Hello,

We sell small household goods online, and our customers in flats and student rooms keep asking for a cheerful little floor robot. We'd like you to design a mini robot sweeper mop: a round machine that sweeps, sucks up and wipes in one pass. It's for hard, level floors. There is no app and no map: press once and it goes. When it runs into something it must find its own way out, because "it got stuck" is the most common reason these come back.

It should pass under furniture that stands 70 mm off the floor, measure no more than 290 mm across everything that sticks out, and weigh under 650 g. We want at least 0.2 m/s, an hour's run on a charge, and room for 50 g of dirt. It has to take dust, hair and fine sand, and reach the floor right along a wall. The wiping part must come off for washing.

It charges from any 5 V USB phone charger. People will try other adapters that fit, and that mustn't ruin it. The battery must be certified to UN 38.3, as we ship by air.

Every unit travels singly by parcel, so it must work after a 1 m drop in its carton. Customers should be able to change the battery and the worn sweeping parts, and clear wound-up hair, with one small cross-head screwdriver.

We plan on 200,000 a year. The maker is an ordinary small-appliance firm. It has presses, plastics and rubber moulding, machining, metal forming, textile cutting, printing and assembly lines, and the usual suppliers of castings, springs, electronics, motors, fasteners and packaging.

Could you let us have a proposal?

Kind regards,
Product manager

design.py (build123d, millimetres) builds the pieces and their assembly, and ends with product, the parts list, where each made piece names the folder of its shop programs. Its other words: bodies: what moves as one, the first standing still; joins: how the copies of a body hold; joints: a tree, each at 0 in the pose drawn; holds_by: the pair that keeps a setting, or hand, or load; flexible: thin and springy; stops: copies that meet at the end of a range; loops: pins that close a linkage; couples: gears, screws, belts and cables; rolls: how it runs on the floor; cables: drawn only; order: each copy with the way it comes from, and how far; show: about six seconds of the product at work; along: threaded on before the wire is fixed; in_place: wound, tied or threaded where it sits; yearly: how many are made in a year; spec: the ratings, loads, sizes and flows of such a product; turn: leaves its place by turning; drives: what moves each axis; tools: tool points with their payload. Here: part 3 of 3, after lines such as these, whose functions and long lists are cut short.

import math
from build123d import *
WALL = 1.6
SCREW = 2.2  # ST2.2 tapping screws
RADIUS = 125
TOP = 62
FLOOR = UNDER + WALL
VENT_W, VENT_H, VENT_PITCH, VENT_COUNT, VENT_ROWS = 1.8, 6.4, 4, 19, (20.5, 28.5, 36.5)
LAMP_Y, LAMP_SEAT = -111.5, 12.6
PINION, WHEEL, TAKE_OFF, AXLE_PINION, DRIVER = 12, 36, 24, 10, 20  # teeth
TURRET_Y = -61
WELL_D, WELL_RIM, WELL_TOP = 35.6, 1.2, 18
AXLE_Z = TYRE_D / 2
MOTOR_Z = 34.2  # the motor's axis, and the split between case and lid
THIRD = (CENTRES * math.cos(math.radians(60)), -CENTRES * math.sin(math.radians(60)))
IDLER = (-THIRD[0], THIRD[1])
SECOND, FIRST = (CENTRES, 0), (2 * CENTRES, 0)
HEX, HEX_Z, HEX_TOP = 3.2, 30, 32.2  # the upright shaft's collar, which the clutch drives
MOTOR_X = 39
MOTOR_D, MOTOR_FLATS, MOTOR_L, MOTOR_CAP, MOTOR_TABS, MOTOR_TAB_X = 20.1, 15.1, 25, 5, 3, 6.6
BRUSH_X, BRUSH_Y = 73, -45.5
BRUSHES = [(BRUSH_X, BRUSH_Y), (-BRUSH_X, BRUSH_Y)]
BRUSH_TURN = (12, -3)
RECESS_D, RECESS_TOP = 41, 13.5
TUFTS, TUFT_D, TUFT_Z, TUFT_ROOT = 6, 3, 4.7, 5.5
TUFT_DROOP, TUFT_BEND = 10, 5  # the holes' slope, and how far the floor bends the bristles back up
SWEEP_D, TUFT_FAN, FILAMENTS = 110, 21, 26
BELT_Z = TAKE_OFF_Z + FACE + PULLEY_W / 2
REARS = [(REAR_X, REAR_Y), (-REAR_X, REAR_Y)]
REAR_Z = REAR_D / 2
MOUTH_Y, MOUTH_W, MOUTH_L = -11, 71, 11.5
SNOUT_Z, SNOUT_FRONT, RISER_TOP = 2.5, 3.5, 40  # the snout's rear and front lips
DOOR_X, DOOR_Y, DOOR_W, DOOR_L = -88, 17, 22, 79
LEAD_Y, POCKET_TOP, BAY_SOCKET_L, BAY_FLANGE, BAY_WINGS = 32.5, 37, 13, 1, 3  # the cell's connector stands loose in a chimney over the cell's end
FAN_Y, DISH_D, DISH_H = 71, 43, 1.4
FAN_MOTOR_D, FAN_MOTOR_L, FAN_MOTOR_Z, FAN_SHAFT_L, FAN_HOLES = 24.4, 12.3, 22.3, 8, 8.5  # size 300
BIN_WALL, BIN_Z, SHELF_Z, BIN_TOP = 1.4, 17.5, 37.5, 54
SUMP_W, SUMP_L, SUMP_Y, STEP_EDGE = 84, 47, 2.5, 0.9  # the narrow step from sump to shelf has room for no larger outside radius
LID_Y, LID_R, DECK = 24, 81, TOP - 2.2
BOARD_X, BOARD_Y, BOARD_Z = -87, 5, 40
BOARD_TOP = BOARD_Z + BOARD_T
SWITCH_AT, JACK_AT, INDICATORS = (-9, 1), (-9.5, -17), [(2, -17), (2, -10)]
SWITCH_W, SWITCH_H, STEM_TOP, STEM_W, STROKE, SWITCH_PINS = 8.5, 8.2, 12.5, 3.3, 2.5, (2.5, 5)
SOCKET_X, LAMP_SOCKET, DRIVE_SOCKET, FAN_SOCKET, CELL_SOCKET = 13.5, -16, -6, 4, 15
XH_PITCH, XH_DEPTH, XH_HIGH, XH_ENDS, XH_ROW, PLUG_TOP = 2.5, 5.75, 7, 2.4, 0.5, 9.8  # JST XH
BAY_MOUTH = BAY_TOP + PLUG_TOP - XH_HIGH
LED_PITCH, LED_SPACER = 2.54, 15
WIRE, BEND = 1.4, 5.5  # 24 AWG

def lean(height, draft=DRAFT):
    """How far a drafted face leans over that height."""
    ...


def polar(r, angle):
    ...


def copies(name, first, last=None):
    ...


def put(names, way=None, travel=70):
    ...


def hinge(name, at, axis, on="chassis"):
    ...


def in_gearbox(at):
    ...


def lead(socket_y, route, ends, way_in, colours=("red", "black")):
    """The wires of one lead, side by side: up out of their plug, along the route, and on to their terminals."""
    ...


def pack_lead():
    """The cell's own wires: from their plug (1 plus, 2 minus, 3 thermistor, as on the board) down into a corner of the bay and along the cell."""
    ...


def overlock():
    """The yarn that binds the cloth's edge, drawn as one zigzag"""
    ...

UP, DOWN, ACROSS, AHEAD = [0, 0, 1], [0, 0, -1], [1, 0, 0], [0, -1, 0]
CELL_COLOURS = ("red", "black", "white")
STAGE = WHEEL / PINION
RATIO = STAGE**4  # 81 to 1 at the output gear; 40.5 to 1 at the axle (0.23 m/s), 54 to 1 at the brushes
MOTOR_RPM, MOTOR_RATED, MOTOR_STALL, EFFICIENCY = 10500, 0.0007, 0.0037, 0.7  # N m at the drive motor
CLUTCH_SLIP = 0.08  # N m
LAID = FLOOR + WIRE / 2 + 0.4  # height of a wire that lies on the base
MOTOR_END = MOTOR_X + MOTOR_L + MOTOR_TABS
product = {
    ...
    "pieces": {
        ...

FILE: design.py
        "Motor screw": {"bought": "washer-head machine screw M2 x 4, head 5.5, with a dry nylon locking patch", "material": "steel", "finish": "zinc steel", "grams": 0.25,
                        "threads": [{"male": True, "d": 2, "pitch": 0.4, "from": [0, 0, 0], "to": [0, 0, -4]}]},
        "Idler screw": {"bought": "washer-head tapping screw 2.2 x 6.5", "material": "steel", "finish": "zinc steel", "grams": 0.35,
                        "threads": [{"male": True, "d": SCREW, "pitch": -0.99, "from": [0, 0, 0], "to": [0, 0, -6.5]}]},
    },
    "bodies": {
        "chassis": ["Base-1"],
        "turret": ["Turret carrier-1", "Turret cover-1", *copies("Turret screw", 1, 2)],
        "drive axle": ["Drive axle-1", "Axle pinion-1", *copies("Drive wheel", 1, 2), *copies("Drive tyre", 1, 2)],
        "upright shaft": ["Upright shaft-1", "Turret gear-1"],
        "output gear": ["Output gear-1", "Clutch-1"],  # they turn as one until the clutch slips
        "take-off shaft": ["Take-off shaft-1", "Spur compound gear-2", "Take-off gear-1"],
        "second gear": ["Gear pin-2", "Spur compound gear-1"],
        "first gear": ["Gear pin-1", "Bevel compound gear-1"],
        "drive rotor": ["Drive motor shaft-1", "Motor pinion-1"],
        "idler": ["Idler gear-1"],
        "left brush": ["Brush spindle-1", "Brush hub-1", "Brush screw-1", *copies("Tuft", 1, TUFTS)],
        "right brush": ["Brush spindle-2", "Brush hub-2", "Brush screw-2", *copies("Tuft", TUFTS + 1, 2 * TUFTS)],
        "left rear wheel": ["Rear wheel-1"],
        "right rear wheel": ["Rear wheel-2"],
        "fan": ["Fan motor shaft-1", "Impeller-1"],
        "button": ["Switch stem-1", "Button-1"],
    },
    "joins": [
        # The gear pins and the button are captive, and the tyres are keyed by lugs. All other press fits sit on knurls, which are drawn plain
        *[[a, b, "press"] for a, b in (
            ("Drive motor shaft-1", "Motor pinion-1"), ("Gear pin-1", "Bevel compound gear-1"), ("Gear pin-2", "Spur compound gear-1"),
            ("Take-off shaft-1", "Spur compound gear-2"), ("Take-off shaft-1", "Take-off gear-1"),
            ("Upright shaft-1", "Turret gear-1"), ("Drive axle-1", "Axle pinion-1"), ("Drive axle-1", "Drive wheel-1"), ("Drive axle-1", "Drive wheel-2"),
            ("Drive wheel-1", "Drive tyre-1"), ("Drive wheel-2", "Drive tyre-2"), ("Fan motor shaft-1", "Impeller-1"), ("Switch stem-1", "Button-1"))],
        # The plugs are held by their housings' friction locks
        *[[f"Lead plug-{k}", f"Lead socket-{k}", "press"] for k in (1, 2, 3)],
        ["Cell plug-1", "Cell socket-1", "press"], ["Cell plug-2", "Bay socket-1", "press"],
        *[[f"Tuft-{k + 1}", f"Brush hub-{k // TUFTS + 1}", "press"] for k in range(2 * TUFTS)],
        *[[pin, "Base-1", "snap"] for pin in copies("Rear pin", 1, 2)],
        ["Bin cover-1", "Dust bin-1", "snap"], ["Filter frame-1", "Dust bin-1", "snap"], ["Lid-1", "Upper shell-1", "snap"],
        *[[name, "Board-1", "solder"] for name in ("Power switch-1", "Charging jack-1", "Charge indicator-1", "Power indicator-1", "Cell socket-1", *copies("Lead socket", 1, 3))],
        *[[pad, "Base-1", "glue"] for pad in copies("Hook pad", 1, 2)],
        *[[pad, "Mop cloth-1", "sew"] for pad in copies("Loop pad", 1, 2)],
        ["Floor lamp-1", "Base-1", "glue"], ["Cell pad-1", "Battery door-1", "glue"], ["Inlet gasket-1", "Scroll cover-1", "glue"], ["Filter-1", "Filter frame-1", "glue"],
    ],
    "joints": [
        hinge("turret", (0, TURRET_Y, WELL_TOP), UP),
        hinge("drive axle", (0, TURRET_Y, AXLE_Z), ACROSS, "turret"),
        hinge("upright shaft", (0, TURRET_Y, WELL_TOP), UP, "turret"),
        hinge("output gear", in_gearbox((0, 0)), UP),
        hinge("take-off shaft", in_gearbox(THIRD), UP),
        hinge("second gear", in_gearbox(SECOND), UP),
        hinge("first gear", in_gearbox(FIRST), UP),
        hinge("drive rotor", in_gearbox((MOTOR_X, 0)), ACROSS),
        hinge("idler", (IDLER[0], IDLER[1] + TURRET_Y, BELT_Z), UP),
        hinge("left brush", (*BRUSHES[0], RECESS_TOP), UP),
        hinge("right brush", (*BRUSHES[1], RECESS_TOP), UP),
        hinge("left rear wheel", (*REARS[0], REAR_Z), ACROSS),
        hinge("right rear wheel", (*REARS[1], REAR_Z), ACROSS),
        hinge("fan", (0, FAN_Y, FAN_MOTOR_Z), UP),
        {"name": "button", "type": "slide", "on": "chassis", "moves": "button", "at": [BOARD_X + SWITCH_AT[0], BOARD_Y + SWITCH_AT[1], BOARD_TOP + STEM_TOP], "axis": DOWN,
         "range": [0, STROKE], "holds_by": ["Switch stem-1", "Power switch-1"]},
    ],
    "stops": [{"joint": "button", "at": at, "between": ["Switch stem-1", "Power switch-1"]} for at in (0, STROKE)],
    # The differential: the upright shaft rides in the turret and its hexagon sits in the output gear's clutch, which so turns by the turret's angle plus half the axle's.
    "loops": [{"between": ["upright shaft", "output gear"], "at": [HEX / 2, TURRET_Y, (HEX_Z + HEX_TOP) / 2], "axis": UP}],
    "couples": [
        {"follows": "drive axle", "drive": "upright shaft", "ratio": DRIVER / AXLE_PINION, "between": ["Axle pinion-1", "Turret gear-1"]},
        {"follows": "take-off shaft", "drive": "output gear", "ratio": -STAGE, "between": ["Spur compound gear-2", "Output gear-1"]},
        {"follows": "second gear", "drive": "take-off shaft", "ratio": -STAGE, "between": ["Spur compound gear-1", "Spur compound gear-2"]},
        {"follows": "first gear", "drive": "second gear", "ratio": -STAGE, "between": ["Bevel compound gear-1", "Spur compound gear-1"]},
        {"follows": "drive rotor", "drive": "first gear", "ratio": STAGE, "between": ["Motor pinion-1", "Bevel compound gear-1"]},
        {"follows": "idler", "drive": "take-off shaft", "ratio": -1, "between": ["Idler gear-1", "Take-off gear-1"]},
        {"follows": "left brush", "drive": "take-off shaft", "between": ["Brush spindle-1", "Take-off gear-1"], "belt": "Belt-1"},
        {"follows": "right brush", "drive": "idler", "between": ["Brush spindle-2", "Idler gear-1"], "belt": "Belt-2"},
    ],
    "drives": [  # one motor turns the output gear; axle, turret and both brushes follow from it. The clutch slips before the motor stalls, and so sets the peak
        {"joint": "output gear", "by": ["Drive motor-1", "Drive motor shaft-1"], "rated": MOTOR_RATED * RATIO * EFFICIENCY, "peak": min(MOTOR_STALL * RATIO * EFFICIENCY, CLUTCH_SLIP), "speed": 6 * MOTOR_RPM / RATIO},
        {"joint": "fan", "by": ["Fan motor-1", "Fan motor shaft-1"], "rated": 0.0013, "peak": 0.005, "speed": 6 * 9000},
    ],
    "tools": [{"on": "Dust bin-1", "at": [0, SUMP_Y, SHELF_Z], "payload_kg": 0.05}],
    "rolls": {"along": AHEAD, "wheels": [["drive axle", "Drive tyre-1", "Drive tyre-2"], ["left rear wheel", "Rear wheel-1"], ["right rear wheel", "Rear wheel-2"]], "driven_by": "drive axle"},
    # Rails: CELL, 3.7 V from the cell, 1.1 A running; FUSED, the same behind a 1.5 A resettable fuse; RUN and FAN, behind two MOSFETs that the button works; 5 V 0.5 A from the jack,
    # through a fuse, a diode and an over-voltage cut-off, to the charger, which feeds FUSED. Thermistor: charger, white wire of the cell lead.
    # Drive motor: RUN through its own 0.75 A resettable fuse, 0.45 A (1.9 A stalled), drive lead. Fan motor: FAN through its own 0.75 A resettable fuse, 0.6 A (2.3 A stalled), fan lead.
    # The fan starts 0.3 s after the drive, so that the 3 A plugs see 2.75 A at most. Floor lamp: RUN through its resistor, 9 to 16 mA, lamp lead.
    # The button is the only stop, and cuts both motors. After charging or a flat cell only a new press starts them. There are no brakes, encoders or sensors.
    "cables": [
        *lead(DRIVE_SOCKET, [(-60, -6, 34), (-52, -20, 16), (-40, -30, LAID + 1), (-26, -31, LAID), (0, -31, LAID), (26, -31, LAID), (42, -31, 12), (58, -31, 18), (76, -33, 19), (87, -45, 24), (84, -59, 32)],
              [(MOTOR_END, TURRET_Y - MOTOR_TAB_X, MOTOR_Z), (MOTOR_END, TURRET_Y + MOTOR_TAB_X, MOTOR_Z)], [-1, 0, 0]),
        *lead(FAN_SOCKET, [(-60, 13, 34), (-55, 24, 19), (-52, 40, 11), (-52, 54, LAID), (-51.5, 63, LAID), (-46, FAN_Y - 1.5, LAID), (-38, FAN_Y, LAID - 0.3), (-29, FAN_Y, LAID - 0.3), (-20, FAN_Y, LAID - 0.3)],
              [(-1, FAN_Y + FAN_HOLES, FAN_MOTOR_Z - FAN_MOTOR_L - 1.5), (-1, FAN_Y - FAN_HOLES, FAN_MOTOR_Z - FAN_MOTOR_L - 1.5)], ACROSS),
        *lead(LAMP_SOCKET, [(-59, -16, 38), (-52, -27, 24), (-45, -38, 12), (-44, -50, LAID), (-43, -66, LAID + 0.6), (-32, -82, 11), (-15, -90, 17), (-3, -97, 22), (0, LAMP_Y + BEND, 24)],
              [(LED_PITCH / 2, LAMP_Y, LAMP_SEAT + 5), (-LED_PITCH / 2, LAMP_Y, LAMP_SEAT + 5)], DOWN),
        *lead(CELL_SOCKET, [(-60, 25, 36), (-56, 36, 24), (-62, 45, 20), (-70, 41, 28), (-78, 38, 39), (DOOR_X + 1, 41, 48)],  # with 45 of slack
              [(DOOR_X + side * XH_PITCH, DOOR_Y + LEAD_Y, BAY_MOUTH + BAY_SOCKET_L) for side in (-1, 0, 1)], DOWN, CELL_COLOURS),
        *pack_lead(),
        overlock(),
    ],

    "order": [
        {"group": "first gear", "steps": [put("Bevel compound gear-1"), put("Gear pin-1", UP, 25)]},
        {"group": "second gear", "steps": [put("Spur compound gear-1"), put("Gear pin-2", UP, 25)]},
        {"group": "third gear", "steps": [put("Spur compound gear-2"), put("Take-off shaft-1", UP, 25)]},
        {"group": "drive motor", "steps": [put(["Drive motor-1", "Drive motor shaft-1"]), put("Motor pinion-1", [-1, 0, 0], 15)]},
        {"group": "gearbox", "steps": [
            put("Gearbox case-1"), put("Output gear-1", UP, 30), put("Clutch-1", UP, 30), put("Upright shaft-1", UP, 35), put("@first gear", UP, 30), put("@third gear", UP, 30), put("@second gear", UP, 30), put("@drive motor", UP, 30),
            put("Gearbox lid-1", UP, 30), put(copies("Gearbox screw", 1, 4), UP, 30), put("Take-off gear-1", UP, 15), put("Idler gear-1", UP, 15), put("Idler screw-1", UP, 15)]},
        {"group": "axle", "steps": [
            put("Drive axle-1"), put("Axle pinion-1", [-1, 0, 0], 20), put("Drive wheel-1", ACROSS, 12), put("Drive wheel-2", [-1, 0, 0], 12), put("Drive tyre-1", ACROSS, 12), put("Drive tyre-2", [-1, 0, 0], 12)]},
        *[{"group": f"brush {k + 1}", "steps": [put(f"Brush hub-{k + 1}"), *[
            put(f"Tuft-{k * TUFTS + n + 1}", [*polar(1, turn + n * 360 / TUFTS), -lean(1, TUFT_DROOP)], 12) for n in range(TUFTS)]]} for k, turn in enumerate(BRUSH_TURN)],
        *[{"group": f"rear wheel {k}", "steps": [put(f"Rear wheel-{k}"), put(f"Rear pin-{k}", ACROSS, 25)]} for k in (1, 2)],
        {"group": "fan motor", "steps": [put("Fan mount-1"), put(["Fan motor-1", "Fan motor shaft-1"], DOWN, 30), put(copies("Motor screw", 1, 2), UP, 15)]},
        {"group": "board", "steps": [
            put("Board-1"), put(["Power switch-1", "Switch stem-1"], UP, 10), put(["Charging jack-1", "Charge indicator-1", "Power indicator-1", "Cell socket-1", *copies("Lead socket", 1, 3)], UP, 25)]},
        {"group": "door", "steps": [put("Battery door-1"), put("Cell pad-1", UP, 10)]},
        {"group": "filter", "steps": [put("Filter frame-1"), put("Filter-1", UP, 10)]},
        {"group": "bin", "steps": [put("Dust bin-1"), put("@filter", UP, 25), put("Bin cover-1", UP, 15)]},
        {"group": "mop", "steps": [put("Mop cloth-1"), put([*copies("Loop pad", 1, 2), *copies("Hook pad", 1, 2)], UP, 10)]},
        put("Base-1"), put("@gearbox", UP), put(copies("Gearbox screw", 5, 7), UP),
        put("Turret carrier-1", DOWN, 30), put("Turret gear-1", DOWN, 30), put("@axle", DOWN, 30), put("Turret cover-1", DOWN, 15), put(copies("Turret screw", 1, 2), DOWN, 15),
        put(copies("Brush spindle", 1, 2), UP), {"put": copies("Belt", 1, 2), "in_place": "opened"},  # the belts are endless and are stretched over their pulleys
        put("Scraper-1", DOWN, 30), put("Scraper clamp-1", DOWN, 30), put(copies("Clamp screw", 1, 3), DOWN, 20),
        put("@rear wheel 1", DOWN, 30), put("@rear wheel 2", DOWN, 30), put("Floor lamp-1", UP),
        put("@fan motor", UP), put(copies("Fan screw", 1, 2), UP), put("Impeller-1", UP), put("Scroll cover-1", UP), put(copies("Fan screw", 3, 6), UP), put("Inlet gasket-1", UP),
        put("Bay socket-1", DOWN, 40), put("Cell plug-2", DOWN, 30), put("Cell-1", DOWN, 35),  # plug and cell are joined by their lead
        {"put": ["@door"], "turn": {"at": [DOOR_X, DOOR_Y - DOOR_L / 2, FLOOR], "axis": ACROSS, "angle": -15}, "path": [[0, 3, -1], [0, 0, -20]]},
        put("Door screw-1", DOWN, 20),
        put("@board", UP, 30), put(copies("Board screw", 1, 2), UP, 30), put([*copies("Lead plug", 1, 3), "Cell plug-1"], UP, 20), put("Button-1", UP, 15),
        put("Exhaust grille-1", UP), put("Upper shell-1", UP), put(copies("Case screw", 1, 6), DOWN),
        put("@bin", UP), {"put": ["Lid-1"], "turn": {"at": [0, LID_Y + LID_R, TOP - WALL], "axis": ACROSS, "angle": -8}, "path": [[0, -3.5, 0.4], [0, 0, 25]]},
        put("@brush 1", DOWN, 20), put("@brush 2", DOWN, 20), put(copies("Brush screw", 1, 2), DOWN, 20), put("@mop", DOWN, 15),
    ],
    "show": [
        {"move": {"button": STROKE, "turret": 0, "output gear": 0}, "seconds": 0.4},
        {"move": {"button": 1.5, "turret": 0, "output gear": 0}, "light": True, "seconds": 0.3},
        {"move": {"turret": 0, "output gear": 720, "fan": 7200}, "seconds": 2, "steady": True},  # sweeps ahead
        {"move": {"turret": 360, "output gear": 1080, "fan": 10800}, "seconds": 1, "steady": True},  # is blocked: the wheels stop and the turret hunts round
        {"move": {"turret": 360, "output gear": 1800, "fan": 18000}, "seconds": 2, "steady": True},
    ],
    "spec": {
        "size": [2 * BRUSH_X + SWEEP_D, 2 * RADIUS, TOP],
        "grams": 500,
        "volts": 3.7, "watts": 4, "run_hours": 1,
        "flows": [{"of": "air", "bar": 0.004, "in": [0, MOUTH_Y, SNOUT_FRONT + 1], "out": [0, RADIUS - 6, VENT_ROWS[0]], "bore": 5}],
    },
}
